**Six-axis robot arm on its stand, with an air gripper**

**Who needs it and why**
- Integrators who build machine-tending cells for small and mid-sized metalworking shops. They want one unit that lifts parts between machine, tray and conveyor, and arrives ready to anchor.
- Volume: 400 a year.

**What it must do**
- Carry 10 kg, tool and part together, centred 45 mm in front of the tool flange and up to 50 mm off its centre line.
- With the supplied gripper, hold parts of 3 kg, 5 to 20 mm thick.
- Bring the wrist centre 1,250 mm out from the swivel axis at any height from 900 to 1,300 mm above the floor.
- Swivel through 300°, tilt the tool 100° each way, and turn a part end for end.
- Reach 110°/s on the three main axes and 240°/s on the wrist axes.
- Repeat a position within ±0.1 mm.

**Where it stands**
- Floor area 1,000 × 1,000 mm, anchors included; floors up to 10 mm out of level.
- Total mass at most 250 kg.
- Indoors, with coolant mist and splashes at the tool; two shifts a day.

**What it connects to**
- Tools to ISO 9409-1-40-4-M6.
- Arm foot: four M16 on a 260 mm square, to suit pedestals already in use.
- Separate control cabinet, 200 V three-phase, 1.5 kVA on average; all leads unplug at the arm's foot.
- Shop air at 5 bar.

**Safety and upkeep**
- ISO 10218-1. The arm must not drop when power fails.
- Positions survive two weeks without mains.
- The main axes can be greased without dismantling.

**Our shop and suppliers**
- We are a machinery builder with machining, sheet-metal, welding, assembly and paint shops. Outside suppliers offer forging, plastics and rubber moulding, all common casting methods, extrusion, gear cutting, heat treatment, plating, electronics and standard drive components.

The designer's answer:

**Reach sets the links and the stand**

The wrist must get 1,250 mm out at 900 mm and at 1,300 mm above the floor. I put the shoulder 150 mm forward of the swivel axis, with a 614 mm lower arm. The wrist centre lies 640 mm along the forearm and 155 mm above the elbow, so √(640² + 155²) ≈ 658 mm from it. Stretched level, that gives 150 + 614 + 658 = 1,422 mm.

An arm bolted to the floor would have its shoulder at 450 mm. At 1,300 mm high it would reach only 150 + √(1,272² − 850²) = 1,096 mm. A stand with its top at 725 mm lifts the shoulder to 1,175 mm. The worst height is then 900 mm, where the wrist still reaches 1,392 mm.

**What each axis has to hold**

My mass budget is 15 kg for the lower arm, 20 for the elbow, 8.5 for the forearm and 2.5 for the wrist, plus the 10 kg load. These are estimates until parts are weighed.

- Shoulder L, arm level: 9.81 × (10 × 1.42 + 2.5 × 1.3 + 8.5 × 1.05 + 20 × 0.72 + 15 × 0.3) ≈ 444 N m. The reducer is rated at 600 N m. The motor gives 5.39 × 160 = 862 N m before losses, so the reducer is the limit.
- Elbow U: about 153 N m, against 245 N m.
- Bend B, and roll R with the wrist bent square: the load's lever is √(145² + 50²) = 153 mm, so 15 N m, plus about 1 N m for the wrist. Both drives give 22 N m.
- Twist T: 98 N × 0.05 m = 4.9 N m, against 16 N m.
- Swivel S carries no weight in torque. Its 340 N m rated and 1,070 N m peak go into acceleration.

Speed fixes the ratios. At 160:1, S turns 140°/s with its motor at 3,733 rpm, and L turns 130°/s at 3,467 rpm; both motors run to 4,000. U does 135°/s at 140:1 and 3,150 rpm. R and B do 270°/s at 4,500 rpm, and T does 400°/s at about 5,300, from motors that run to 6,000.

**Where the motors sit**

A parallel link could keep the elbow motor down at the shoulder. On the elbow, that motor's 7.15 kg costs 7.15 × 9.81 × 0.614 = 43 N m at L, which the drive can spare. The link would add rods and bearings beside the harness and restrict folding, so the motor rides on the elbow.

A wrist motor placed directly on axis B would stand about 90 mm out from the fork. Instead, motors B and T lie across the forearm and drive 6 mm belts under covers 13 mm deep, which keeps the fork 130 mm wide. At 0.95 N m peak, a belt pulls 0.95 / 0.0143 = 66 N. Motor plates with ±2 mm slots set the tension.

R has a 2:1 belt and a hollow 50:1 strain-wave unit, so the wrist leads pass through a 15 mm bore on its axis. T runs through a shaft on axis B and a mitre pair to an 80:1 unit behind the flange. Bending therefore turns T a little, and the controller corrects it.

**A shoulder on one side**

A single lower arm leaves the other side free for motor L, on the joint's own axis. The price is twist: the arm's middle lies 149 mm from the forearm's plane, so 41 kg beyond it gives about 60 N m with the arm level. The arm is 120 × 74 mm, with a harness channel outside and crossed ribs inside a 7 mm web, because an open channel alone is soft in twist. In the turret, a closed hollow pillar joins the shoulder ring to the floor.

**Castings for the links**

At 400 a year, patterns and core boxes are reasonable; die-casting tools for pieces this large are not. Turret, lower arm, elbow, forearm and wrist body are sand-cast A356, heat-treated to T6. Most faces to be machined carry about 2.5 mm of stock, and the walls have draft. The base doesn't move, so its weight loads no drive: it is grey iron.

Flat covers are laser-cut 2 mm sheet. Shafts and the tool flange are C45; the pulleys, the swivel's motor base and the gripper's fingers are 6061. The stand is 80 × 40 × 4 mm tube, sawn and welded, under a 16 mm top plate tapped M16.

**Joints that hold by friction**

Screws should clamp, not shear. Six M5 at 7 kN on a 27 mm circle hold 6 × 7,000 × 0.15 × 0.0135 = 85 N m at B, against a 54 N m peak. Five M5 of class 12.9 at 10 kN on a 15 mm circle hold 56 N m at T, against 43. Diamond pins clock the joints while pilots centre them.

The cross shaft's 12 mm seal track runs at π × 0.012 × 5,333 / 60 = 3.4 m/s, so it is ground to Ra 0.4. It must be induction hardened too, which the model doesn't call for yet.

**Hard stops**

L and U meet urethane buffers just past their ranges. S has a dog that meets an 18 mm mild-steel pin 160 mm from the axis. Peak torque pushes it with 1,070 / 0.16 = 6.7 kN. At a 19 mm lever that is 222 MPa, and S235 this thick yields at 225: too close to rule out a slight set. The pin folds only at about 225 × 18³ / 6 / 19 = 11.5 kN, so a crash bends a pin that can be driven out and replaced. Whether that stops the loaded arm from full speed has yet to be worked out from the energy of its swing; if it doesn't, pin and dog must grow.

**Leads, air and grease**

A hollow swivel reducer would take the harness on its axis, but would push the motor aside and need another gear. I lay the harness in a slack loop round the reducer instead: a 29 mm sleeve in a space about 37 mm wide at the floor. Ribbed conduits cross the shoulder and elbow. Everything unplugs at the connector plate.

A 3.6 V, 1.2 Ah cell keeps the encoders' turn counts. At under 1 mA it lasts at least 1,200 hours, or 50 days. S, L and U have grease ports; the wrist's strain-wave units are greased for life.

**Gripper**

A bought rack-and-pinion air gripper moves each jaw 10 mm. The rubber-faced pads stand 22 mm apart open and 2 mm closed. A 3 kg part lies 316 mm from axis B and adds 9.3 N m to the gripper's own 4.1, inside the 14.2 N m that 10 kg makes at 145 mm.

With an oily friction of 0.2, a 160 N squeeze holds 2 × 160 × 0.2 = 64 N against 29 N of weight. That leaves about 19 m/s² sideways, so heavy oily parts need gentler moves. But an emergency stop isn't gentle, and 64 N is only 2.2 times the weight: for the usual factor of four, the gripper must be a stronger one that squeezes with 4 × 29 / (2 × 0.2) = 290 N. Its extra weight and length may add only 14.2 − 13.4 = 0.8 N m at axis B, so the fingers may have to be shorter. And if the shop air fails, nothing keeps up the squeeze: a pilot-operated check valve at the gripper has to be added.

**Assembly and service**

The stand is welded and painted first. Reducer and motor S go onto the motor base, the turret over them, and the whole onto the iron base. Shoulder, lower arm and elbow follow, and the harness is drawn in before motor R is seated. The forearm and wrist are built on a bench and screwed on as one, then their leads are plugged in and the covers closed.

The leads of B and T part at a bulkhead, so the roll belt comes off with the forearm still shut. Reamed holes take a pin to reset zero on every axis but T, which has a mark.

**Check against the brief**

- 10 kg load: met on the drives' rated torque; castings, bearings and joints to be tested under load.
- 3 kg parts, 5 to 20 mm: met for opening; grip on oily parts not met with 160 N, and to be tested at 290 N; load on axis B to be worked out again with the stronger gripper.
- Reach: met, 1,392 mm at the worst height.
- Swivel: met, 340°. Tilt: met, 135° each way, but past about 115° with R turned toward the hose bar the tool could hit it, so a controller zone blocks that. End-for-end turn: met, T has ±360° once the arm is out of its parking position, where the tool's hose tie could touch the turret; hose life to be tested.
- Speed: met by motor speed, 130°/s on the slowest main axis and 270°/s on the slowest wrist axes; with full load at full reach, to be tested.
- Repeatability: to be tested.
- Floor area: met, 804 × 890 mm over anchor soles and sill caps.
- Uneven floor: met; the feet and slotted brackets allow about 10 mm up and 5 down.
- Mass: met on the estimate of 214.5 kg; to be weighed.
- Tool flange, foot pattern and unplugging: met; four M6 on a 40 mm circle, holes for four M16 on a 260 mm square, and every lead plugged in at the foot's connector plate.
- 200 V and 5 bar: met; the motors are 200 V types, and valve and gripper run on 5 bar. Average of 1.5 kVA: to be tested.
- Holding on power failure: every motor has a brake; holding to be tested.
- Two weeks without mains: met, 50 days on a fresh cell.
- Greasing: met; S, L and U each have an inlet and an outlet.
- Two-shift life, splashes, ISO 10218-1 and output of 400 a year: to be tested.

Three compromises remain. The lower conduit bends to about 65 mm at the far end of L's travel, so it would wear fast in work that low. Before release it needs a longer loop, or L a shorter travel. From the parked position, L and B have their full travel only after the elbow opens, so the controller must open it first and keep T from turning until then. And the arm must be lifted on three slings, since on the turret's two eyes alone it rolls over. An aluminium label on the turret's lid, just behind the eyes, therefore shows the three hooking points and the length of each leg. A trial lift has yet to give those lengths, since they must bring the hook over the arm's centre of mass.

The model that follows still has the 160 N gripper. I won't release it until the stronger one is chosen and drawn in, with hoses, fingers and check valve to suit, the lower conduit's loop or L's travel is changed, the seal track's hardening is called for, the swivel's stop is worked out for a crash, and the label has its leg lengths.

design.py (build123d, millimetres) builds the pieces and their assembly, and ends with product, the parts list, where each made piece names the folder of its shop programs. Its other words: bodies: what moves as one, the first standing still; joins: how the copies of a body hold; joints: a tree, each at 0 in the pose drawn; flexible: thin and springy; stops: copies that meet at the end of a range; couples: gears, screws, belts and cables; cables: drawn only; order: each copy with the way it comes from, and how far; show: about six seconds of the product at work; stands: false if it is held, hung or bolted down; mounted: what a wall, door or bench holds; in_place: wound, tied or threaded where it sits; yearly: how many are made in a year; spec: the ratings, loads, sizes and flows of such a product; drives: what moves each axis; tools: tool points with their payload; unit: two parts of one bought reducer or screw; tolerances: datums, sizes and fits that matter, by piece. Part 1 of 6:

FILE: design.py
import contextlib
import functools
import math

from build123d import *


# ---- Axes. x is forward, y toward the motors; the pose is the parking pose.
MOUNT_Z = 725
SHOULDER_X, SHOULDER_Z, ARM_L, ROLL_Z, FOREARM_L, FLANGE_L = 150, 450, 614, 155, 640, 100
ARM_LEAN, FOREARM_DIP, TOOL_DIP = -43.5, 38, 96
SHOULDER = (SHOULDER_X, SHOULDER_Z)

# ---- Shop sizes
STOCK = 2.5  # on the machined faces of castings
DRAFT = 1.5
LEAD = 0.5  # lead-in chamfer
RELIEF_W, RELIEF_T = 1, 0.2  # the groove at a shoulder, in which a grinding wheel runs out
PITCH = {3: 0.5, 4: 0.7, 5: 0.8, 6: 1, 8: 1.25, 10: 1.5, 12: 1.75, 16: 2}
CLEAR = {3: 3.4, 4: 4.5, 5: 5.5, 6: 6.6, 8: 9, 10: 11, 12: 13.5, 16: 18}
HEAD = {3: 5.5, 4: 7, 5: 8.5, 6: 10, 8: 13, 10: 16, 12: 18, 16: 24}  # ISO 4762
SOCKET = {3: 2.5, 4: 3, 5: 4, 6: 5, 8: 6, 10: 8, 12: 10, 16: 14}
POINT = 140  # drill point
SHEET = 2
BEARING_FIT, BOND = 0.012, 0.02  # interference of a ball bearing's seat, and the play of a seat with retaining compound
DOWEL_FIT, DIAMOND_FIT, DIAMOND_PLAY = 0.012, 0.02, 0.03  # an m6 dowel and the p6 shank of a diamond pin over their H7 holes, and that pin's head under its hole
CARRIER_PIN, ROOT_PIN, SMALL_PIN = (8, 8, 7), (6, 8, 7), (4, 4, 3)  # diamond pins: diameter, and the lengths of shank and head
LOCK_WASHER = {4: (4.3, 7, 0.5), 5: (5.3, 9, 0.6)}  # serrated, DIN 9250 S, as they lie pressed flat
PORT_D, PLUG_D, PORT_PITCH = 16.662, 13.157, 1.337  # G3/8 and G1/4
USER_D, USER_PITCH, GLAND_D, GLAND_PITCH = 20, 1, 25, 1.5  # fine threads of the user socket and the cable gland
GREASE_D, GREASE_THREAD = 8, 10  # the M8 grease ports, and their depth of thread
HOME_D, WRIST_HOME_D = 6, 4  # reamed holes on both sides of a joint, in which a pin sets the axis to zero
TIE_H, TIE_R, TIE_SCREW = 22, 15, 14  # harness ties: height and radius of the loop, and the screw from it
LEAD_TIE_D, BUNDLE_TIE_D, TIE_FOOT = 5.2, 13, 3  # self-adhesive ties for one lead and for four, and the height of their foot
PLUG_IN, PLUG_OUT, SOCKET_WALL = 8, 8, 1.3  # latched plugs: the length in the socket and out of it


def polar(d, angles, centre=(0, 0)):
    return [(centre[0] + d / 2 * math.cos(math.radians(a)), centre[1] + d / 2 * math.sin(math.radians(a))) for a in angles]


def ring(d, count, start=0, centre=(0, 0)):
    return polar(d, [start + 360 * k / count for k in range(count)], centre)


def corners(u, v, centre=(0, 0)):
    return [(centre[0] + a * u, centre[1] + b * v) for a, b in ((-1, -1), (1, -1), (1, 1), (-1, 1))]


def moved(points, by):
    return [(p[0] + by[0], p[1] + by[1], *p[2:]) for p in points]


def swung(points, angle):
    c, s = math.cos(math.radians(angle)), math.sin(math.radians(angle))
    return [(p[0] * c - p[1] * s, p[0] * s + p[1] * c, *p[2:]) for p in points]


def box(u0, u1, v0, v1, r=0):
    return [(u0, v0, r), (u1, v0, r), (u1, v1, r), (u0, v1, r)]


def square(u, v, r=0, centre=(0, 0)):
    return [(*p, r) for p in corners(u, v, centre)]


def octagon(half, cut, r=0):
    h, c = half, half - cut
    return [(u, v, r) for u, v in ((-c, -h), (c, -h), (h, -c), (h, c), (c, h), (-c, h), (-h, c), (-h, -c))]


def notch(at, angle, width, length=16):
    """An outline that is round about a point, and runs out at an angle."""
    r = width / 2
    return moved(swung(box(-r, length, -r, r, r), angle), at)


def both(half):
    """An outline from its half at negative v."""
    return half + [(p[0], -p[1], *p[2:]) for p in half[::-1]]


# ---- Main servo motors: 130 flange, 110 pilot, four M8 on 145
MOTOR_HALF, MOTOR_FLANGE_T, MOTOR_PILOT, MOTOR_R = 65, 11, 110, 63
MOTOR_BOLTS = ring(145, 4, 45)
MOTOR_SHAFT_D, MOTOR_SHAFT_L, KEY_W = 19, 40, 6
STATOR_SHORT, STATOR_LONG, BRAKE_L, ENCODER_L, TIE_BOLTS = 63, 87, 76, 24, (24, 114, 204, 294)
GEAR_HUB_D, GEAR_SEAL = 30, (30, 47, 7)

# ---- Cycloidal reducers S and L; depths from the motor's face
CARRIER_AT, CARRIER_D, CARRIER_L, CARRIER_SEAT = 56, 132, 56, 4
CARRIER_PIN_ANGLE = 50
CARRIER_BOLTS, CARRIER_DOWEL, BOLT_FLOOR, CARRIER_WASHER = ring(84, 9, 30), polar(114, [CARRIER_PIN_ANGLE]), 26, (13, 24, 2.5)
SPUR_M, INPUT_TEETH, CRANK_TEETH, CRANK_ANGLES = 1.25, 14, 38, (30, 150, 270)
CRANKS = polar(SPUR_M * (INPUT_TEETH + CRANK_TEETH), CRANK_ANGLES)
SEAL_AT, WEEP_D, S_WEEP_ANGLE, L_WEEP = 30, 5, 330, (10, 8)  # the seal's shoulder; what passes the seal drains out short of the motor
CASE_D, CASE_AT, CASE_T, SPIGOT_D, SPIGOT_L = 176, 62, 40, 148, 10
CASE_ANGLES = [70, 20, 8, -4, -16, -28, -50, -72]
CASE_BOLTS = polar(160, CASE_ANGLES + [180 - a for a in CASE_ANGLES])
GREASE_R, GREASE_DEPTH, GEAR_SCREW_AT = 64, 24, 115
FACE_RING, GREASE_PORT_AT, S_PORT_ANGLE, L_PORT_ANGLE = 55, 45, 210, 150  # the O-ring inside the carrier screws; the ports between those screws

# ---- Cycloidal reducer U
U_MOTOR_Y, U_RING_Y, U_FACE_Y, U_CARRIER_Y = -4, -26, -69, -100
U_FLANGE_D, U_FLANGE_T, U_CASE_D, U_CARRIER_D, U_RING_D = 145, 12, 118, 100, 158
U_SPIGOT_Y, U_WALL_Y, U_GEAR_SCREW_AT = -42, -28, 65
U_POCKET_Y, U_SEAL_Y = -14, -17  # the floor of the motor's pilot, and the seal's shoulder
U_PORT_Y, U_PORT_ANGLE, U_OUTLET_RING = -35, -22.5, 20  # the grease inlet, and the O-ring round the outlet in the carrier's face
U_CASE_BOLTS = ring(132, 16, 11.25)
U_CARRIER_BOLTS, U_OUTLET, U_DOWEL = (polar(64, angles) for angles in ([-36, 0, 36, 144, 180, 216], [90], [270]))

# ---- Wrist servo motors (60 flange, 50 pilot, four M4 on 70) and their belts
SMALL_HALF, SMALL_FLANGE_T, SMALL_PILOT, SMALL_L = 30, 7, 50, (44, 68, 80)
SMALL_BOLTS, SOCKET_AT, SOCKET_HALF = ring(70, 4, 45), 85, 11  # the plugs lie on the tail, and leave it to either side
POWER_PLUG, ENCODER_PLUG = (7.4, 10), (4.4, 13)  # the one is too thick for the other's socket, the other too wide
PIN_D, PIN_FLAT = 8, 3.5  # the small shafts, and their flats from the axis
PIN_KEY, PIN_KEY_L, KEYSEAT_AT, KEYWAY_TO = 2, 8, 2.8, 5  # keys to DIN 6885, opposite the flats; the floors of seat and keyway from the axis
KEYWAY_W = PIN_KEY + 0.06  # a hub slides over its key
GEAR_KEY_AT, PULLEY_KEY_AT, STUB_KEY_AT = 12.5, 4, 2  # where a key begins: from the mitre gears' apex, a pulley's hub and a unit's input face
PLATE_T, PLATE_SLOTS, SLOT_TRAVEL, SMALL_ROOM = 4, corners(13, 34.5), 2, SMALL_HALF + 0.5
PLATE_OUTLINE = both([(-31, -27, 3), (-19, -39, 3), (19, -39, 3), (31, -27, 3)])
BELT_PITCH, BELT_W, BELT_T, PITCH_LINE, GROOVE_W, GROOVE_DEPTH = 4.5, 6, 1.2, 0.38, 3, 1.8
PULLEY_TEETH, ROLL_TEETH, BEND_BELT_TEETH, TWIST_BELT_TEETH = 20, 40, 91, 124
PULLEY_R, ROLL_PULLEY_R = (n * BELT_PITCH / 2 / math.pi - PITCH_LINE for n in (PULLEY_TEETH, ROLL_TEETH))
PULLEY_AT, PULLEY_L, PULLEY_HUB, RIM_T, RIM_D, RIM_SEAT, BELT_AT, SET_AT = 6, 14, 3.5, 1.2, 31, 20, 6, 9

# ---- Strain-wave units B and T, size 17: a 60 circular spline in a 66 body, round a 44 cup; depths from the input face
WAVE_PILOT, WAVE_PILOT_L, WAVE_HALF, WAVE_CORNER, WAVE_FLANGE_T = 48, 2, 34, 14, 4
WAVE_D, WAVE_CUP_D, WAVE_RING_D, WAVE_OUT_D, WAVE_BODY_L, WAVE_L, WAVE_STUB = 66, 44, 50, 38, 22, 25, 11
WAVE_BOLTS, WAVE_THREAD = corners(26.5, 26.5), 9
BEND_BOLTS, BEND_DOWELS, BEND_WEB, BEND_WASHER = ring(27, 6, 30), ring(30, 1), 5, (5.3, 10, 1)  # M5 at 7 kN: friction alone holds 85 N m
TWIST_BOLTS, TWIST_DOWELS, TWIST_WEB, TWIST_POCKET = ring(15, 5), ring(30, 3), 8, 24  # M5 at 10 kN, inside the flange's recess: friction alone holds 56 N m
MITRE_M, MITRE_TEETH, MITRE_FACE, MITRE_BACK, MITRE_SET, MITRE_SHIM = 1.25, 20, 5, 22, 18, (8, 14, 0.5)

# ---- Base
FOOT_HALF, FOOT_T, FOOT_SEAT, FOOT_BOLTS = 150, 18, 16, corners(130, 130)
FOOT_PINS = [(136, -102), (-102, -136)]
FOOT_DATUM = 28  # half the width of the pads on the foot's edges
DRUM_R, DRUM_TOP, DRUM_IN = 149, 174, 138
REAR_X, REAR_HALF, REAR_TOP = -243, 149, 140
REAR_BOX = both([(REAR_X - STOCK - 2, -REAR_HALF), (-180, -REAR_HALF, 12), (-152, -114, 12), (-80, -111)])
REAR_ROOM = both([(REAR_X + 12, -138), (-184, -138, 6), (-156, -104, 20), (-104, -84)])
REAR_MOUTH = [(-122, 15), (122, 15), (134, 27), (134, 113), (122, 125), (-122, 125), (-134, 113), (-134, 27)]
PANEL_T, PANEL_SCREWS = 4, [(y, z) for y in (-138, -12, 138) for z in (9, 131)]
S_MOTOR_Z = 190
DECK_Z = S_MOTOR_Z - CASE_AT - CASE_T
DECK_UNDER, SUMP_UNDER = DECK_Z - 18, DECK_Z - GREASE_DEPTH - 9
RING_FLOOR, LOOP_R, BASE_TIE_ANGLE, DRAIN_Z = 12, 118, 125, 30  # the harness loop, and the way of the drain tube
LOOP_D, HANGER_ANGLES, HANGER_H, HANGER_SCREW = 29, (120, 150), 28, 22  # the loop's sleeve, and the hangers of its upper leg
LINER_Z, LINER_T, LINER_NOTCH = (20, 172), 1, (-104, 100)  # the wear strip on the drum's wall, and the corner of its notch as (x, z)
STOP_AT, STOP_D, STOP_L, STOP_COLLAR, STOP_SEAT = (-160, 0), 18, 30, (22, 2), 30
MARK_BLOCK, MARK_TOP, S_HOME = square(16, 19, 10, (-184, 118)), 171, (-178, 118)
SPARE_BOSS, BASE_PLUGS = (-221, 114), [(-222, -72), (-222, 72)]

# ---- Connector plate, as (y, z)
ENCODER_PORT, POWER_PORT, USER_PORT = (114, 60), (54, 62), (-6, 56)
HAN_SHORT, HAN_LONG = 70, 86  # screw spacing of the two-screw bulkhead housings
AIR_PORTS, VENT_PORT = [(2, 106), (-119, 84)], (-117, 113)
HATCH_AT, HATCH_SCREWS = (-57, 98), corners(28, 17, (-57, 98))
BLANK_AT, BLANK_SCREWS = (-72, 33), [(-72 - 25, 33), (-72 + 25, 33)]
SPARE_SCREWS = [(-19, 120), (-95, 120), (-35, 64), (-34, 18), (-128, 39)]  # for the brackets of further connectors
EARTH_AT, CELL_D, CELL_L = (22, 24), 14.5, 25.2  # the cell is a half AA
BOARD_IN, BOARD_OUT = (-7, -7), (7, 6)  # the sockets of cell and encoders
BOARD_W, BOARD_H, BOARD_T, BOARD_HOLES, BOARD_POST = 44, 26, 1.6, [(-17.5, 0), (17.5, 0)], 20

# ---- Turret
TURRET_Z, FLOOR_TOP, TURRET_R, TURRET_WALL = 176, 190, 165, 12
DOG_HOLES = polar(310, [way * a for a in (11, 21, 38, 53) for way in (1, -1)])  # for further dogs that limit the swivel
DOG_FROM, DOG_H, DOG_SCREW_D = 148, 22, 8
DOG, DOG_SCREW = box(DOG_FROM, TURRET_R, -16, 16, 3), [((DOG_FROM + TURRET_R) / 2, 0)]
DOG_PINS, DOG_PIN_D, DOG_PIN_L = polar(20, [-90, 90], DOG_SCREW[0]), 5, 18  # its dowels lie shut in between two blind holes
DOG_PIN_SLIP = 0.05  # they are pressed into the turret, and the dog slips over both
DOG_BEVEL = 8  # its flanks end this far above its foot, so that they strike the pin high
MARK_LUG, MARK_LUG_Z, MARK_LUG_X, MARK_LUG_HOLES = box(-190, -140, 104, 136, 4), (178, 199), -190, corners(7, 5, (120, 189))
SEAT_D, SEAT_FLANGE_D, SEAT_FLANGE_T, SEAT_BOLTS, SEAT_LOW_R = 172, 216, 14, ring(196, 12, 15), 74
SEAT_BLIND = SEAT_BOLTS[:1] + SEAT_BOLTS[-2:]  # under the pillar
TUBE_HOLE, TURRET_TIE, TURRET_TIE_ANGLE = (-70, -100), (-108, -85), -58
BOWL = {  # plan sections of the bowl, by height
    184: ring(294, 12, -30),
    235: [(134, -62), (155, 0), (131, 75), (76, 129), (0, 148), (-72, 127), (-120, 72), (-135, 0), (-118, -62), (-66, -105), (0, -118), (72, -100)],
    290: [(160, -44), (183, 0), (147, 78), (80, 129), (0, 147), (-66, 124), (-104, 68), (-115, 0), (-100, -55), (-58, -92), (0, -103), (80, -74)],
    350: [(192, -38), (213, 0), (168, 77), (88, 127), (0, 145), (-64, 122), (-100, 66), (-110, 0), (-96, -54), (-56, -90), (0, -101), (90, -62)],
    410: [(220, -36), (240, 0), (192, 74), (98, 124), (0, 143), (-62, 120), (-98, 65), (-108, 0), (-94, -53), (-55, -89), (0, -99), (100, -57)],
    470: [(224, -36), (245, 0), (200, 72), (102, 122), (0, 141), (-60, 118), (-96, 64), (-106, 0), (-92, -52), (-54, -88), (0, -97), (104, -55)]}
LID_Z = 267
BOWL_RIM = [(6, 600), (10, 500), (14, 420, 90), (40, 370, 80), (98, 328, 60), (200, 326), (200, 600)]  # cut away on the motor side, as (y, z)
BOWL_BACK = [(-240, LID_Z + STOCK), (-74, LID_Z + STOCK), (-30, 334, 20), (22, 338, 30), (62, 385, 40), (75, 600), (-240, 600)]  # cut away at the rear
RING_R, RING_Y, L_MOTOR_Y = 100, -48, 12
L_STOP_R, BUFFER_D, BUFFER_L, BUFFER_PIN, BUFFER_SEAT, BUFFER_BOSS, BUFFER_BOSS_L = 120, 28, 20, 20, 12, 36, 31  # the buffers of L and U
L_STOP_ANGLES, BUFFER_BORE = [201.5, -86.5], 12.5
L_STOPS = polar(2 * L_STOP_R, L_STOP_ANGLES, SHOULDER)
RING_WEB = [(100, FLOOR_TOP), (127, FLOOR_TOP), (234, 402), (150, 470), (58, 470), (30, 418, 14), (36, 392, 6), (72, 348, 20)]
PILLAR_R, PILLAR_X, PILLAR_Y = 88, 20, 56  # the box that carries the ring, between motor S and the bowl's front; its outlines are (y, z)
PILLAR = [(-150, 170), (PILLAR_Y + 12, 170), (PILLAR_Y + 12, FLOOR_TOP), (PILLAR_Y, 215, 20), (PILLAR_Y, 312, 12), (12, 345, 30), (-20, 400), (-150, 400)]
PILLAR_ROOM = [(-34, 202, 6), (PILLAR_Y - TURRET_WALL, 202, 6), (PILLAR_Y - TURRET_WALL, 306, 6), (2, 337, 12), (-34, 337, 6)]
WINDOW_D, PILLAR_WINDOWS = 34, [(22, 222), (4, 290)]  # for its core; the first goes on through the bowl's front
TOP_LUG, L_HOME_R = box(128, 180, 530, 576, 6), 114
TAIL_Z, SIDE_Y = 184, -166
TAIL_PLAN = [(-60, SIDE_Y - STOCK), (-60, 162), (-149, 162, 4), (-149, 100, 4), (-202, 96, 4), (-246, 4, 195), (-205, -88, 4), (-170, -88, 4), (-170, -143.8, 4), (-102, SIDE_Y - STOCK)]
FOLD_X, FOLD_Z, FOLD_ANGLE, FOLD_L, FOLD_SCREWS = -109, 185, 20, 56, [(-44, 205), (-44, 238)]  # the side cover's tail, and its screws from the fold
FOLD = Pos(FOLD_X, SIDE_Y) * Rot(0, 0, -FOLD_ANGLE)
TAIL_ROOM = [(-66, -158), (-66, 156), (-143, 156, 4), (-143, 94, 6), (-198, 90, 4), (-239, 4, 185), (-201, -82, 4), (-164, -82, 6), (-164, -139, 4), (-101, -158, 4)]
LID_X = -76
LID_SCREWS = [(-217, 4), (-194, 85), (-197, -78), (-162, -97), (-161, -135), (-86, -156), (-141, 108), (-141, 154), (-86, 154)]
LID_HOLES, TAIL_PLUGS = [(-124, -63), (-156, -63)], [(-125, 205), (-125, 238)]
JUNCTION = (-116, 107)  # middle of the junction box on the lid
JUNCTION_HALF, BLIND_D, BLIND_Z = 55, 25, 21  # half its length, and its spare entry
LABEL_AT, LABEL_HALF, LABEL_T = (-150, -4), (40, 35), 0.5  # the lifting label on the lid, behind the eyes
JUNCTION_SCREWS = [(JUNCTION[0], JUNCTION[1] + y) for y in (-38, 30)]
DUCT = [(-102, TAIL_Z), (38, TAIL_Z - 4, 6), (83, 268, 6), (41, 322, 6), (4, 326, 10), (-72, LID_Z), (-102, LID_Z)]
DUCT_ROOM = [(-96, FLOOR_TOP + 2), (33, FLOOR_TOP + 2, 5), (75, 268, 5), (37, 316, 5), (6, 319, 5), (-70, LID_Z - 7), (-96, LID_Z - 7)]
DUCT_SCREWS, GREASE_INLET = [(-80, 251), (8, 312), (69, 258), (28, 194)], [(-17, 270)]
CONDUIT_D, DUCT_MOUTH, DUCT_TILT = 40, (60, -141, 297), 52
MOUTH = Pos(*DUCT_MOUTH) * Rot(0, DUCT_TILT, 0)
PAD_Y, PAD_AT = 168, (8, 265)
EYES = [(0, 133), (0, -99)]
EYE_Z, EYE_THREAD = 355, 20  # for eyebolts M10 to DIN 580 or JIS B 1168
HARNESS_AT, HARNESS_HALF, HARNESS_R, GROMMET_H = (-116, 0), (16.5, 23), 15, 22  # the way through the floor
HARNESS_HOLE = square(*HARNESS_HALF, HARNESS_R, HARNESS_AT)
HARNESS_NOTCH, HARNESS_NOTCH_D = (-129, 0), 60  # and past the motor base's flange

# ---- Lower arm, about axis L with z along it
ARM_HALF, ARM_IN, ARM_PARTING, ARM_OUT, ARM_FLOOR, ARM_WEB = 60, -112, -118, -186, -142, 7
HUB_R, HUB_OUT = 89, -122
HUB_Y = L_MOTOR_Y - CASE_AT - CASE_T
HEAD_R, HEAD_IN, HEAD_OUT, HEAD_FLOOR, HEAD_BOSS = 72, -97, -130, -116, 24
ARM_FLANK = [(-93, 8), (-126, 8), (-150, 36, 60), (ARM_OUT - STOCK, 92, 60), (ARM_OUT - STOCK, 484, 90), (-134, 556, 40), (-124, 600), (-100, 600), (-100, 530, 60), (ARM_IN, 476, 60), (ARM_IN, 158, 60), (-93, 110, 60)]  # as (y, z)
ARM_CHANNEL = [(HUB_OUT - 1, -20), (HUB_OUT - 1, 88, 12), (ARM_FLOOR, 116, 20), (ARM_FLOOR, 500, 30), (HEAD_OUT - 1, 545, 20), (HEAD_OUT - 1, 640), (-220, 640), (-220, -20)]
CHANNEL_HALF, COVER_HALF, COVER_FROM, COVER_TO, NOTCH_R = 35, 45, 140, 462, 24
ARM_COVER_SCREWS = [(x, z) for x in (-33, 33) for z in (174, 392)]
RIB_STEP, POCKET_HALF = 106, 47
RIB_NODES = [210 + k * RIB_STEP for k in range(3)]  # where the diagonal ribs cross
ARM_WINDOWS = [(0, z + RIB_STEP / 2) for z in RIB_NODES[:-1]]
L_BLOCK, L_BLOCK_Y = box(-26, 26, 100, 152, 6), -52
U_BLOCK, U_BLOCK_Y = box(-30, 30, 484, 532, 6), -73
U_HORN = [(0, 74, 3), (-22, 74, 3), (-22, 104, 3), (0, 104, 3)]  # from its face, and from axis U
U_HORN_ANGLE = 48.5  # of the faces from the arm's length: 1.3 degrees past each end of the elbow's range
EAR_ANGLES, EAR_BLEND = (0, 90, 180), both([(HEAD_R - 9, -32), (HEAD_R - 1.5, -14, 16), (HEAD_R + 5.5, -6.5)])  # from axis U
HEAD_EARS = polar(2 * HEAD_R + 2, EAR_ANGLES, (0, ARM_L))
HUB_PLUG, HUB_LUG = (22, -42), box(-9, 9, -HUB_R - 5, -HUB_R + 4, 2)
SADDLES, SADDLE_SCREW, SADDLE_T = (200, 416), 29, 1.5  # the clamps of the conduits
SADDLE_SCREWS = [(x, z) for z in SADDLES for x in (-SADDLE_SCREW, SADDLE_SCREW)]
ARM_TIE_SCREW, ARM_EARTH = (0, RIB_NODES[1]), (24, RIB_NODES[1] + 27)  # on the ribs

# ---- Elbow housing, about axis R with x = 0 over axis U
ELBOW = (0, -ROLL_Z)
BACK_X, BULKHEAD_T, BARREL_R, BACK_R, BARREL_X, BULGE_X, DOME_X = -34, 12, 70, 57, 212, -64, -83
BACK_OUTLINE = [(-53, -64.5, 16), (96, -61.8, 12), (106, -6, 90), (101, 45, 9), (-20, 47.2, 10), (-53, 10, 10)]  # as (y, z)
BACK_SCREWS, BACK_SCREW_X = [(46, -55), (2, -56), (-43, -49), (92, 37)], -44
BACK_NOTCHES = (-90, -90, -135, 45)  # the way that each screw's notch opens
R_MOTOR, GLAND_AT = (60, -5), (94, -90)
NECK = [(-62, -165), (-30, -50), (172, -40), (168, -68, 10), (118, -108, 20), (74, -128, 30), (60, -170)]
NECK_ROOM = [(-20, -71, 4), (-18, -40), (150, -40), (154, -68, 6), (114, -101, 10), (76, -116, 4), (42, -80, 60)]
OUTLET, OUTLET_Y, OUTLET_TOP = (62, 188, -46, 54), -105, -165
OUTLET_SCREWS, OUTLET_SCREW_Y = corners(54, 41, (125, 4)), -117
OUTLET_NOOKS = corners(64, 51, (125, 4))  # the cover's corners are set back over the screws
CONDUIT_AT, CONDUIT_SEAT, USER_AT, AIR_OUTLETS = (138, -15), 44, (101, 20), [(140, 32), (163, 19)]
CLAMP_PAD_Y, CLAMP_HOLES = -61, [(-9, -42), (7, -42)]  # for a cable clamp
U_STOP, U_STOP_Y = polar(2 * 92, [51.5], ELBOW)[0], -66
U_DOG, U_HOME, U_WEEP = (-12, -94), (12, -94), (-11, -195)  # in the lug, from axis U; and the weep hole, as (y, z)
COUPLER_D, COUPLER_Y, COUPLERS = (16, 12), (-98, -60), [(122, -29), (142, -29)]  # in the power and the encoder lead of motor U
PANEL_PLUGS, PANEL_R, PANEL_ANGLES = [(19, 7.4), (14, 5.4)], 40, (28, -28)  # for the power and the signals of motors B and T, on the bulkhead
PANEL_MOUTH, PANEL_TAIL, PANEL_FLANGE, PANEL_EAR = 9, 14, 2, 4.5  # their sockets, and the screws from a plug's ends
TIE_PAD_R, TIE_PAD_X, TIE_PAD_ANGLES, TIE_FACE_R, BUNDLE_TIE_AT = 60, 94, (-48, 48), 52.5, (-72, -8)  # where the leads are tied in the barrel
TOP_Z, TOP_PADS, TOP_SCREWS = 75, (66, 122), corners(28, 35, (94, 0))
R_UNIT_X, R_FLANGE_D, R_FLANGE_T, R_BODY_D, R_OUT_D, R_INPUT_X = 180, 120, 10, 94, 100, 150
R_BOLTS, R_SEAL = ring(110, 8, 22.5), (100, 120, 8)
R_BEARING, R_SHAFT_D, R_SHAFT_BORE, R_FLAT = (25, 37, 7), 28, 20, 11.8
GUARD_D, GUARD_BORE, GUARD_BEARING, GUARD_SEAT = 18, 15, (17, 26, 5), 18
R_BEARING_X = BACK_X + 1
R_PULLEY_X, R_SHAFT_X, R_SET_X, R_PULLEY_SET = BACK_X - PULLEY_AT - PULLEY_L, -46.5, R_INPUT_X + 7, 0.5
R_HOME, ROLL_HUB_R, GRIP_L = (0, -64.5), 19.5, 10

# ---- Forearm, in the same frame
ROOT_X, ROOT_FACE, ROOT_SEAT = 213, 230, 3
ROOT_STOCK_X = ROOT_X - STOCK - DRAFT
ROOT_PAIRS, ROOT_SPREAD, ROOT_CIRCLE = (51.5, 128.5, 231.5, 308.5), 9.5, 86
ROOT_BOLTS = polar(ROOT_CIRCLE, [a + way * ROOT_SPREAD for a in ROOT_PAIRS for way in (-1, 1)])
ROOT_PAD_X, ROOT_PAD_W, ROOT_WASHER, ROOT_DOWEL = 231, 12.6, (6.4, 12, 1.6), polar(ROOT_CIRCLE, [90])
ROOT_CUTTER, ROOT_CUTTER_W, ROOT_CUTTER_AT = 100, 4, polar(170.6, ROOT_PAIRS)  # the disc that faces each pad
ROOT_HOLES, ROOT_BORE = [(-38, 45), (38, 45), (58, 7)], 28
NECK_R, NECK_BORE, RIB_HALF = 35, 27, 8
FORK_FROM, FORK_R, FORK_HALF, BOSS_HALF, GAP_HALF, THROAT_X = 322, 49, 52, 36, 41, FOREARM_L - 66  # the nose cap swings in the gap, behind the bosses
ROOM_FROM, ROOM_TO, ROOM_TIP, ROOM_HALF, LEDGE_FROM, LEDGE_Y, LEDGE_HALF = 334, 524, THROAT_X - 14, 40.5, 24, 41, 21
B_MOTOR_X, T_MOTOR_X = (FOREARM_L - (n - PULLEY_TEETH) * BELT_PITCH / 2 for n in (BEND_BELT_TEETH, TWIST_BELT_TEETH))
FORK_COVER_T, FORK_SCREW_T = 13, 5
PULLEY_ROOM, PULLEY_ROOM_R = 9.8, 18  # milled in the cover
FORK_MIDDLE = (FORK_FROM + FOREARM_L + FORK_R) / 2
FORK_SCREWS = corners(60, 45.5, (FORK_MIDDLE, 0)) + [(FORK_FROM + 5, 0), (FOREARM_L + FORK_R - 5, 0)]
B_UNIT_Y, PIVOT_BEARING, PIVOT_Y, B_HOME = 50, (50, 65, 7), -38, (0, 37)
BELT_RELIEF, BELT_RELIEF_Y = box(ROOM_TO, FOREARM_L, -19, 19, 8), 49.5  # under the belts' runs, 2.2 inside the pulleys' inner flanges
FORK_TIES = [(443, -25), (378, 30)]  # for the leads of motors B and T, on the roof and on the floor of their room
B_SEAT_Y = B_UNIT_Y - WAVE_PILOT_L - WAVE_FLANGE_T

# ---- Wrist, about the wrist centre with x toward the flange
WRIST_R, WRIST_HALF, NOSE_HALF, NOSE_X, CAP_X = 42, 34.5, 35, 58, 94
CAP_HALF, CAP_CORNER, CAP_SCREW_X, CAP_GAP, MARK_W = 37, 15, 85, 0.3, 3  # the mark on cap and flange sets axis T to zero
MITRE_BORE, SLEEVE_BOLTS, SLEEVE_IN, SLEEVE_OUT = 38, ring(44.5, 4, 45), -24, -47
CROSS_BEARING, PULLEY_BEARING, CROSS_SEAL, CROSS_SEAL_Y, FLANGE_SEAL = (15, 24, 5), (10, 19, 5), (12, 22, 7), -38, (50, 62, 5)
# The cross shaft's ground lands, each by its diameter and its shoulder: a bearing's seat, the seal's track and the other bearing's seat
CROSS_LANDS = [(CROSS_BEARING[0] + BEARING_FIT / 2, -SLEEVE_IN), (CROSS_SEAL[0], CROSS_BEARING[2] - SLEEVE_IN), (PULLEY_BEARING[0] + BEARING_FIT / 2, -SLEEVE_OUT - PULLEY_BEARING[2])]
TWIST_BEARING, TWIST_BEARING_X, RETAINER, RETAINER_BOLTS = (15, 32, 9), 33, (28, 46, 2), ring(39, 4, 45)
RETAINER_X, T_UNIT_X, TWIST_END_R = TWIST_BEARING_X + TWIST_BEARING[2], NOSE_X - WAVE_PILOT_L, TWIST_BEARING[0] / 2 - 0.1
WRIST_PLUG, PLUG_Z, AIR_PLUG, AIR_PLUG_Z = (10, -12), 42, (51, 0), 31  # the grease inlet, and the plug that lets air out and a key reach the twist shaft
FLANGE_D, FLANGE_RECESS, FLANGE_DEPTH = 50, 25, 6  # ISO 9409-1-40-4-M6
FLANGE_BOLTS, FLANGE_PIN = ring(40, 4, 45), polar(40, [-90])
FLANGE_BACK, MARK_AT = T_UNIT_X + WAVE_L, FLANGE_D / 2 + 0.5

# ---- Gripper, in the wrist's frame
ADAPTER_D, ADAPTER_SEAT, ADAPTER_X, TOOL_PLATE_X, BLOCK_X, RAIL_X, RAIL_END = 56, 113, 128, 138, 172, 218, 246
GRIPPER_PORT, GRIPPER_SWITCH = 17, 11  # to either side of the middle
BLOCK_HALF, TAIL_D, TOOL_TIE_AT = 31, 24, (160, 11)  # the end of the tool's sleeve is tied to the block's side, at (x, z)
TOOL_OUTLINE, ADAPTER_BOLTS, BLOCK_BOLTS, GRIPPER_BOLTS = square(BLOCK_HALF, 28, 5), ring(40, 4), corners(25, 23), [(-18, 0), (18, 0)]
TOOL_PINS, TOOL_PIN_IN, ADAPTER_HOLE = [(0, -11), (0, 11)], 5, (0, 106)  # plate, block and gripper each have a round dowel and a diamond pin
JAW_IN, JAW_OUT, JAW_END, JAW_STROKE, JAW_SCREWS = 25, 33, 274, 10, [(256, 0), (267, 0)]
PINION_R = 4
FINGER_T, PAD_IN, PAD_OUT, PAD_FROM, FINGER_END, PAD_SCREWS = 20, 13, 19, 292, 340, [(301, 0), (316, 0)]
JAW_HALF, JAW_SLOT, JAW_PLAY, FACING_T, PAD_SEAT = 6, 2, 0.2, 2, 2  # the finger's slot straddles the jaw
LOAD_X, GRIP_X = 145, (PAD_FROM + FINGER_END) / 2  # where the rated load lies, and where the pads hold the work
FINGER = [(249, JAW_OUT - JAW_SLOT), (249, 44, 2), (298, 44, 4), (FINGER_END, 26, 2), (FINGER_END, PAD_OUT), (278, PAD_OUT, 2), (278, JAW_OUT - JAW_SLOT, 3.5)]
VALVE_PLATE_T, VALVE_X, VALVE_SCREWS = 10, 88, [(88, -20), (88, 20)]
VALVE_PORT = (-17, 17)  # the supply port, as (y, height)
BAR_T, BAR_SCREWS = 12, [(112, 0), (128, 0)]
BAR_FROM, BAR_TO, SLEEVE_D, SLEEVE_AT, SLEEVE_TIES = -88, -74, 42, (-110, 82), (215, 315, 415, 515)
SLEEVE_BANDS, BAND_BITE, PLUG_BAND, PLUG_NECK = (62, 94, 126, 158), 1, 46, 30  # ties that are drawn into the sleeve's rear end, and one round the user plug's neck
HOSE_BAR = [(104, -12, 2), (182, -12, 6), (182, BAR_FROM, 6), (545, BAR_FROM, 6), (545, BAR_TO, 6), (202, BAR_TO, 6), (202, 12, 6), (104, 12, 2)]

# ---- Stand, from the robot's mounting face
TUBE_W, TUBE_H, TUBE_WALL, TUBE_R = 80, 40, 4, 5
STAND_X, STAND_L, STAND_W, TOP_T, SILL_Z = 5, 500, 374, 16, -630
SERVICE_D, NUT_BAR_T = 60, 10
SILL_L, RUNNER_YS, FEET = 884, (175, 402), corners(250, 402, (5, 0))
FOOT_PAD, FOOT_PAD_T, CAP_T = 60, 10, 3
TREAD_L, TREAD_FROM, TREAD_TO, TREAD_T, TREAD_CUT = 450, 200, 385, 3, 22  # it lies on both runners and both sills
GUARD_Y, GUARD_W = 194, 40
BRACKET_Y, BRACKET_W, BRACKET_H, BRACKET_T, BRACKET_BOLT, SOLE_T = 240, 100, 150, 5, 23, 10
BRACKET_DEEP, BRACKET_SHALLOW, BRACKET_KNEE = 62, 36, 110
REGULATOR_Y, REGULATOR_SCREWS = -105, [(-105 - 27, -62), (-105 + 27, -62)]
DUCT_FROM, DUCT_TO, DUCT_W = -525, -145, 40
LEG_L = -SILL_Z - TOP_T - TUBE_W
RUNNER_L = STAND_L - TUBE_W


# ---- Features. Points on a plane are (y, z) across x, (x, z) across y and (x, y) across z.
AXES = {"x": Vector(1, 0, 0), "y": Vector(0, 1, 0), "z": Vector(0, 0, 1)}
CUT, KEEP = Mode.SUBTRACT, Mode.INTERSECT


GATHERED = []


def apply(solids, mode):
    if GATHERED and GATHERED[-1][0] == mode:
        GATHERED[-1][1].extend(solids)
    else:
        add(solids, mode=mode)


@contextlib.contextmanager
def together(mode):
    """The features inside it are added, or cut, in one go."""
    GATHERED.append((mode, []))
    yield
    add(GATHERED.pop()[1], mode=mode)


def point(axis, at, p):
    return Vector(*{"x": (at, p[0], p[1]), "y": (p[0], at, p[1]), "z": (p[0], p[1], at)}[axis])


def rounded(points, radii):
    """A flat face through the points, with its corners rounded."""
    turns = []
    for k, (p, r) in enumerate(zip(points, radii)):
        a, b = (points[k - 1] - p).normalized(), (points[(k + 1) % len(points)] - p).normalized()
        half = math.radians(a.get_angle(b)) / 2
        turns.append((p + a * (r / math.tan(half)), p + (a + b).normalized() * (r / math.sin(half) - r), p + b * (r / math.tan(half))) if r else (p,))
    edges = []
    for this, after in zip(turns, turns[1:] + turns[:1]):
        if len(this) == 3:
            edges.append(Edge.make_three_point_arc(*this))
        if (after[0] - this[-1]).length > 1e-5:
            edges.append(Edge.make_line(this[-1], after[0]))
    return Face(Wire(edges))


def sketch(axis, at, outline):
    return rounded([point(axis, at, p) for p in outline], [p[2] if len(p) > 2 else 0 for p in outline])


def boss(axis, start, end, outline, draft=0, edge=0, mode=Mode.ADD):
    """An outline extruded from start to end, narrowing by the draft, with the far edge rounded."""
    way = AXES[axis] * math.copysign(1, end - start)
    face = sketch(axis, start, outline)
    face = face if face.normal_at().dot(way) > 0 else sketch(axis, start, outline[::-1])
    with BuildPart() as lump:
        extrude(face, abs(end - start), taper=draft)
        if edge:
            fillet(lump.faces().sort_by(Axis((0, 0, 0), way))[-1].edges(), edge)
    apply(lump.solids(), mode)


def spun(axis, profile, centre=(0, 0)):
    """A profile of (radius, place along the axis, rounding) revolved about the axis."""
    face = rounded([point(axis, p[1], (centre[0] + p[0], centre[1])) for p in profile], [p[2] if len(p) > 2 else 0 for p in profile])
    with BuildPart() as lump:
        revolve(face, Axis(point(axis, 0, centre), AXES[axis]))
    return lump.solid()


def turned(axis, profile, centre=(0, 0), mode=Mode.ADD):
    apply([spun(axis, profile, centre)], mode)


def barrel(axis, start, end, d, centres=((0, 0),), draft=0, edge=0, mode=Mode.ADD):
    top = d / 2 - abs(end - start) * math.tan(math.radians(draft))
    apply([spun(axis, [(0, start), (d / 2, start), (top, end, edge), (0, end)], centre) for centre in centres], mode)


def bore(axis, mouth, floor, d, centre=(0, 0), lead=LEAD):
    """A machined seat with its lead-in."""
    way = math.copysign(1, floor - mouth)
    turned(axis, [(0, mouth), (d / 2 + lead, mouth), (d / 2, mouth + way * lead), (d / 2, floor), (0, floor)], centre, CUT)


def spots(facing, at, points=((0, 0),), spin=0):
    """Places on a face that looks along facing, such as "-y"; each has z outward."""
    axis, out = facing[1], AXES[facing[1]] * (1 if facing[0] == "+" else -1)
    return [Plane(point(axis, at, p), AXES["y" if axis == "x" else "x"], out).location * Rot(0, 0, spin) for p in points]


def sunk(places, profile):
    cutter = spun("z", profile)
    apply([at * cutter for at in places], CUT)


def drilled(places, d, depth, above=0):
    sunk(places, [(0, above), (d / 2, above), (d / 2, -depth), (0, -depth)])


def stepped(places, d, depth, pilot, deeper):
    tip = pilot / 2 / math.tan(math.radians(POINT / 2))
    sunk(places, [(0, 0), (d / 2, 0), (d / 2, -depth), (pilot / 2, -depth), (pilot / 2, -depth - deeper), (0, -depth - deeper - tip)])


def tapped(places, size, depth):
    stepped(places, size, depth, round(size - PITCH[size], 1), 2 * PITCH[size])


def reamed(places, d, depth):
    stepped(places, d, depth, d - 0.2, 1)


def radial(axis, centre, angle, radius, at):
    """A place on a round face about the axis, looking outward; the angle runs from x toward y, or toward z."""
    if axis == "z":
        return Pos(*centre, 0) * Rot(0, 0, angle) * spots("+x", radius, [(0, at)])[0]
    return Pos(centre[0], 0, centre[1]) * Rot(0, -angle, 0) * spots("+x", radius, [(at, 0)])[0]


def grease_ports(places, deep):
    stepped(places, GREASE_D, GREASE_THREAD, round(GREASE_D - PITCH[GREASE_D], 1), deep - GREASE_THREAD)


def screw_holes(places, size, depth, above=0, seat=0):
    """Clearance holes under screw heads that bear at the places; above: the height of a counterbore or spot face."""
    r, wide = CLEAR[size] / 2, (seat or math.floor(HEAD[size] + 1.5)) / 2
    sunk(places, [(0, above), *([(wide, above), (wide, 0)] if above else []), (r, 0), (r, -depth), (0, -depth)])


def buffer_seats(facing, face, points):
    """A bored seat for the buffer's sleeve, and the thread under it."""
    way = -1 if facing[0] == "+" else 1
    for at in points:
        bore(facing[1], face, face + way * BUFFER_SEAT, BUFFER_PIN, at)
    drilled(spots(facing, face, points), 12, BUFFER_BOSS_L + 0.5)


piece = functools.cache

# ---- Grease ports, each with the depth of its passage, and the harness ties
S_PORT, S_PORT_DEEP = radial("z", (0, 0), S_PORT_ANGLE, SEAT_LOW_R, -GREASE_PORT_AT), SEAT_LOW_R - 14
S_WEEP = radial("z", (0, 0), S_WEEP_ANGLE, SEAT_FLANGE_D / 2, 3 - BOLT_FLOOR)
L_PORT, L_PORT_DEEP = radial("y", SHOULDER, L_PORT_ANGLE, RING_R + 1, L_MOTOR_Y - GREASE_PORT_AT), RING_R - 13
U_PORT, U_PORT_DEEP = radial("y", ELBOW, U_PORT_ANGLE, U_RING_D / 2, U_PORT_Y), 30
BASE_TIE = Pos(*polar(2 * LOOP_R, [BASE_TIE_ANGLE])[0], RING_FLOOR) * Rot(0, 0, BASE_TIE_ANGLE - 90)
TAIL_TIE = Pos(*TURRET_TIE, FLOOR_TOP + 1) * Rot(0, 0, TURRET_TIE_ANGLE)
DRAIN_WAY = spots("-x", -102, [(0, DRAIN_Z)])
HANGERS = [Rot(0, 0, angle) * spots("-z", TURRET_Z - SEAT_FLANGE_T, [(LOOP_R, 0)], 90)[0] for angle in HANGER_ANGLES]
TOOL_TIE = spots("-y", -BLOCK_HALF, [TOOL_TIE_AT], 180)[0]
BLOCK_TIE_HOLE = spots("+x", 0)[0].inverse() * TOOL_TIE * Pos(TIE_SCREW, 0)
PANEL_SOCKETS = [Rot(angle, 0, 0) * spots("-x", BACK_X, [(-PANEL_R, 0)], 90)[0] for angle in PANEL_ANGLES]
PANEL_EARS = [at * Pos(way * (size[0] / 2 + PANEL_EAR), 0) for at, size in zip(PANEL_SOCKETS, PANEL_PLUGS) for way in (1, -1)]
MOTOR_SOCKETS = spots("-y", -SOCKET_HALF, [(0, SOCKET_AT)], 90) + spots("+y", SOCKET_HALF, [(0, SOCKET_AT)], 90)  # for power, and for the encoder


# ---- Castings. Each is drawn as cast, with its stock, and then machined.
@piece
def base_casting():
    with BuildPart() as base:
        boss("z", -STOCK, FOOT_T, square(FOOT_HALF + 0.5, FOOT_HALF + 0.5, 14), DRAFT, 2)
        turned("z", [(0, 0), (DRUM_R - 0.5, 0), (DRUM_R - 3.5, DRUM_TOP + STOCK), (0, DRUM_TOP + STOCK)])
        with BuildPart():  # the blend of drum and foot
            turned("z", [(0, 10), (DRUM_R + 14, 10), (DRUM_R + 14, FOOT_T - 0.5), (DRUM_R - 1.2, FOOT_T + 0.5, 9), (DRUM_R - 2, FOOT_T + 16), (0, FOOT_T + 16)])
            boss("z", 5, 40, square(FOOT_HALF - 2.2, FOOT_HALF - 2.2, 14), 2, mode=KEEP)
        boss("z", -STOCK, REAR_TOP, REAR_BOX, 1, 3)
        with together(Mode.ADD):
            for pad in (box(0, FOOT_HALF + 2.5, -FOOT_DATUM, FOOT_DATUM, 2), square(FOOT_DATUM, FOOT_HALF + 2.5, 2)):
                boss("z", -STOCK, FOOT_T - 1, pad, DRAFT)
            boss("z", REAR_TOP - 4, MARK_TOP + STOCK, MARK_BLOCK, 2)
            barrel("z", REAR_TOP - 4, REAR_TOP + 1 + STOCK, STOP_COLLAR[0] + 2, [STOP_AT], 3)
            barrel("z", REAR_TOP - 4, REAR_TOP + 1.5, 36, [SPARE_BOSS], 5)
        add(base_room(), mode=CUT)
        # hollow under the reducer's seat
        turned("z", [(0, -5), (91, -5), (88, DECK_UNDER - 1, 2), (72, DECK_UNDER - 1, 1), (71, SUMP_UNDER, 6), (0, SUMP_UNDER)], mode=CUT)
    return base.part

@piece
def base_room():
    """The harness's room: a ring round the reducer's seat, open to the rear box."""
    seat, floor = DECK_Z + STOCK, DECK_Z - GREASE_DEPTH
    with BuildPart() as room:
        boss("z", 10, REAR_TOP - 9, REAR_ROOM)
        barrel("z", REAR_TOP + 1 - STOP_SEAT, REAR_TOP, 40, [STOP_AT], mode=CUT)
        boss("x", REAR_X + 14, REAR_X - 8, [(*p, 6) for p in REAR_MOUTH])
        turned("z", [(0, floor), (GREASE_R, floor, 3), (GREASE_R + 1, DECK_Z - SPIGOT_L + 2), (SPIGOT_D / 2 - STOCK, DECK_Z - SPIGOT_L + 2), (SPIGOT_D / 2 - STOCK, seat), (96, seat), (100, RING_FLOOR, 5), (DRUM_IN, RING_FLOOR, 5), (DRUM_IN - 1, DRUM_TOP + 5), (0, DRUM_TOP + 5)])
    return room.part


@piece
def make_base():
    with BuildPart() as base:
        add(base_casting())
        with together(CUT):
            boss("z", 0, -10, square(300, 200), mode=CUT)
            barrel("z", DRUM_TOP, DRUM_TOP + 10, 2 * DRUM_R + 2, mode=CUT)
            boss("x", REAR_X, REAR_X - 10, square(200, 200), mode=CUT)
            barrel("z", DECK_Z, DECK_Z + 5, 200, mode=CUT)
            bore("z", DECK_Z, DECK_Z - SPIGOT_L - 0.5, SPIGOT_D, lead=1)
            screw_holes(spots("-z", DECK_UNDER, CASE_BOLTS), 6, 20, 3)
            screw_holes(spots("+z", FOOT_SEAT, FOOT_BOLTS), 16, FOOT_T, 8, 32)
            drilled(spots("+z", FOOT_T + 2, FOOT_PINS), 12.5, 22)  # locating holes
            drilled(spots("+z", REAR_TOP + 1, [STOP_AT]), STOP_COLLAR[0] + 3, 0, 5)
            drilled(spots("+z", REAR_TOP + 1, [STOP_AT]), STOP_D, STOP_SEAT + 1)  # through, so that a bent pin can be driven out
            boss("z", MARK_TOP, MARK_TOP + 5, square(24, 26, 0, S_HOME), mode=CUT)
            reamed(spots("+z", MARK_TOP, [S_HOME]), HOME_D, 10)
            drilled(spots("+z", REAR_TOP, BASE_PLUGS), 6, 10)
            tapped(spots("-x", REAR_X, PANEL_SCREWS), 5, 8.5)
            drilled(spots("-z", SUMP_UNDER), PORT_D, 10)  # grease drain, and the key's way to the input gear's screw
            drilled(DRAIN_WAY, 8, 14)
            tapped([BASE_TIE * Pos(TIE_SCREW, 0)], 4, 7)
    return base.part


def bowl_section(z, wall):
    points = [Vector(x, y, z) for x, y in BOWL[z]]
    ways = [(points[(k + 1) % len(points)] - points[k - 1]).normalized() for k in range(len(points))]
    inner = [p + Vector(-w.Y, w.X, 0) * wall for p, w in zip(points, ways)]
    inner = inner[7:] + inner[:7]  # the seam lies at the rear
    return Face(Wire([Edge.make_spline(inner, periodic=True, parameters=list(range(len(inner) + 1)))]))


@piece
def turret_room():
    """The bowl round motor S, the pillar's hollow, the tail box and the harness duct."""
    with BuildPart() as room:
        loft([bowl_section(z, TURRET_WALL) for z in BOWL])
        with BuildPart(mode=CUT):  # the pillar: with the bowl's front it is a closed box from the floor to the ring
            boss("x", PILLAR_X, 260, PILLAR)
            with BuildPart(mode=CUT):
                boss("x", PILLAR_X, 260, PILLAR_ROOM)
                barrel("z", 160, 410, 2 * (PILLAR_R + TURRET_WALL), mode=CUT)
            barrel("z", 160, 410, 2 * PILLAR_R, mode=CUT)
            barrel("x", PILLAR_X, PILLAR_R + TURRET_WALL + 4, WINDOW_D, PILLAR_WINDOWS, mode=CUT)
        boss("z", 170, FLOOR_TOP + 1, square(200, 200), mode=CUT)
        boss("z", FLOOR_TOP + 1, LID_Z + 10, TAIL_ROOM)
        boss("y", -66, SIDE_Y - 10, DUCT_ROOM)
        barrel("z", LID_Z - 22, LID_Z + 12, 15, LID_SCREWS, mode=CUT)
        barrel("y", SIDE_Y + 20, SIDE_Y - 12, 15, DUCT_SCREWS, mode=CUT)
        turned("z", [(0, 170), (112, 170), (107, FLOOR_TOP + 8, 3), (0, FLOOR_TOP + 8)], mode=CUT)
        barrel("z", 165, FLOOR_TOP + 12, SEAT_D - 2 * STOCK)
        boss("z", 165, FLOOR_TOP + 12, HARNESS_HOLE)
    return room.part


@piece
def turret_casting():
    carrier, floor = L_MOTOR_Y - CARRIER_AT, L_MOTOR_Y - BOLT_FLOOR
    with BuildPart() as turret:
        loft([bowl_section(z, 0) for z in BOWL])
        boss("x", -200, 300, BOWL_RIM, mode=CUT)
        boss("y", -200, 200, BOWL_BACK, mode=CUT)
        turned("y", [(0, RING_Y + 1), (RING_R + 3, RING_Y + 1), (RING_R + 25, -120), (0, -120)], SHOULDER, CUT)  # the arm's hub turns here
        boss("y", RING_Y + 1, -120, [(112, 284, 20), (300, 284), (300, 500), (112, 500)], mode=CUT)
        with together(Mode.ADD):
            turned("z", [(0, TURRET_Z - STOCK), (TURRET_R, TURRET_Z - STOCK), (TURRET_R - 0.5, FLOOR_TOP - 1, 3), (0, FLOOR_TOP - 1)])
            boss("z", TAIL_Z, LID_Z + STOCK, TAIL_PLAN)
            boss("z", *MARK_LUG_Z, MARK_LUG)
            boss("y", -84, SIDE_Y - STOCK, DUCT)
            boss("y", 100, PAD_Y, square(73, 50, 14, PAD_AT), DRAFT, 3)  # pad for a fork-lift bracket
            boss("z", 230, 268, [(60, 100), (118, 70), (134, 120, 8), (112, PAD_Y - 1, 10), (60, PAD_Y - 1)], 4, 4)
            boss("z", 222, 246, [(50, -70), (50, -156), (104, -156, 10), (122, -110, 10), (122, -50)], 4, 4)
            apply([FOLD * Solid.extrude(sketch("y", 1, box(-62, 3, TAIL_Z, LID_Z + STOCK)), (0, -1 - STOCK, 0))], Mode.ADD)
        add(turret_room(), mode=CUT)
        boss("y", RING_Y + 13, RING_Y + 0.5, RING_WEB, DRAFT, 2)
        barrel("z", 200, 333, 150, mode=CUT)  # room for motor S
        boss("y", L_MOTOR_Y + STOCK, 170, moved(octagon(MOTOR_HALF + 2, 15, 12), SHOULDER), -DRAFT, mode=CUT)  # and for motor L
        with together(Mode.ADD):
            turned("y", [(0, RING_Y - STOCK), (RING_R - 6, RING_Y - STOCK), (RING_R, RING_Y + 3, 3), (RING_R + 1, -14, 10), (RING_R - 14, L_MOTOR_Y - 4, 4), (0, L_MOTOR_Y - 4)], SHOULDER)
            boss("y", -4, L_MOTOR_Y + STOCK, moved(octagon(MOTOR_HALF + 2, 15, 12), SHOULDER), DRAFT)
            boss("y", -20, RING_Y + 1, TOP_LUG, DRAFT, 2)
            barrel("y", RING_Y + BUFFER_BOSS_L, RING_Y - STOCK, BUFFER_BOSS, L_STOPS, DRAFT)
            for eye in EYES:
                boss("z", 318, EYE_Z + STOCK, square(19, 17, 7, eye), 2, 3)
        with together(CUT):
            turned("y", [(0, 30), (MOTOR_PILOT / 2 - STOCK, 30), (MOTOR_PILOT / 2 - STOCK, floor + STOCK), (13, floor + STOCK), (13, carrier - STOCK), (CARRIER_D / 2 - STOCK, carrier - STOCK), (CARRIER_D / 2 - STOCK, -60), (0, -60)], SHOULDER, CUT)
            boss("y", L_MOTOR_Y + 4, L_MOTOR_Y - L_WEEP[1], moved(box(-L_WEEP[0] / 2, L_WEEP[0] / 2, -RING_R, -45, L_WEEP[0] / 2), SHOULDER), mode=CUT)  # weep groove
            boss("y", PAD_Y + 5, 110, square(38, 30, 12, PAD_AT), mode=CUT)  # hand hole to the plugs of motor S
            barrel("x", 120, 180, WINDOW_D, PILLAR_WINDOWS[:1], mode=CUT)  # drain window
            apply([MOUTH * Solid.extrude(sketch("z", -14, box(-21, 21, -50, 21, 21)), (0, 0, 30))], CUT)
    return turret.part


def drive_seat(facing, face, centre):
    """The seat of a main motor and, behind it, of the input seal and the reducer's carrier: on the turret's ring and on the swivel's motor base."""
    axis, back, flip = facing[1], "-" + facing[1], -1 if facing[1] == "y" else 1
    bolts, pin = (moved([(u, flip * v) for u, v in points], centre) for points in (CARRIER_BOLTS, CARRIER_DOWEL))
    bore(axis, face, face - BOLT_FLOOR, MOTOR_PILOT, centre)
    barrel(axis, face, face - CARRIER_AT, GEAR_HUB_D + 4, [centre], mode=CUT)
    bore(axis, face - CARRIER_AT, face - SEAL_AT, GEAR_SEAL[1], centre)
    bore(axis, face - CARRIER_AT - CARRIER_SEAT, face - CARRIER_AT, CARRIER_D, centre)
    tapped(spots(facing, face, moved(MOTOR_BOLTS, centre)), 8, 17)
    screw_holes(spots(facing, face - BOLT_FLOOR, bolts), 12, CARRIER_AT - BOLT_FLOOR)
    reamed(spots(back, face - CARRIER_AT, pin), 8, 9)
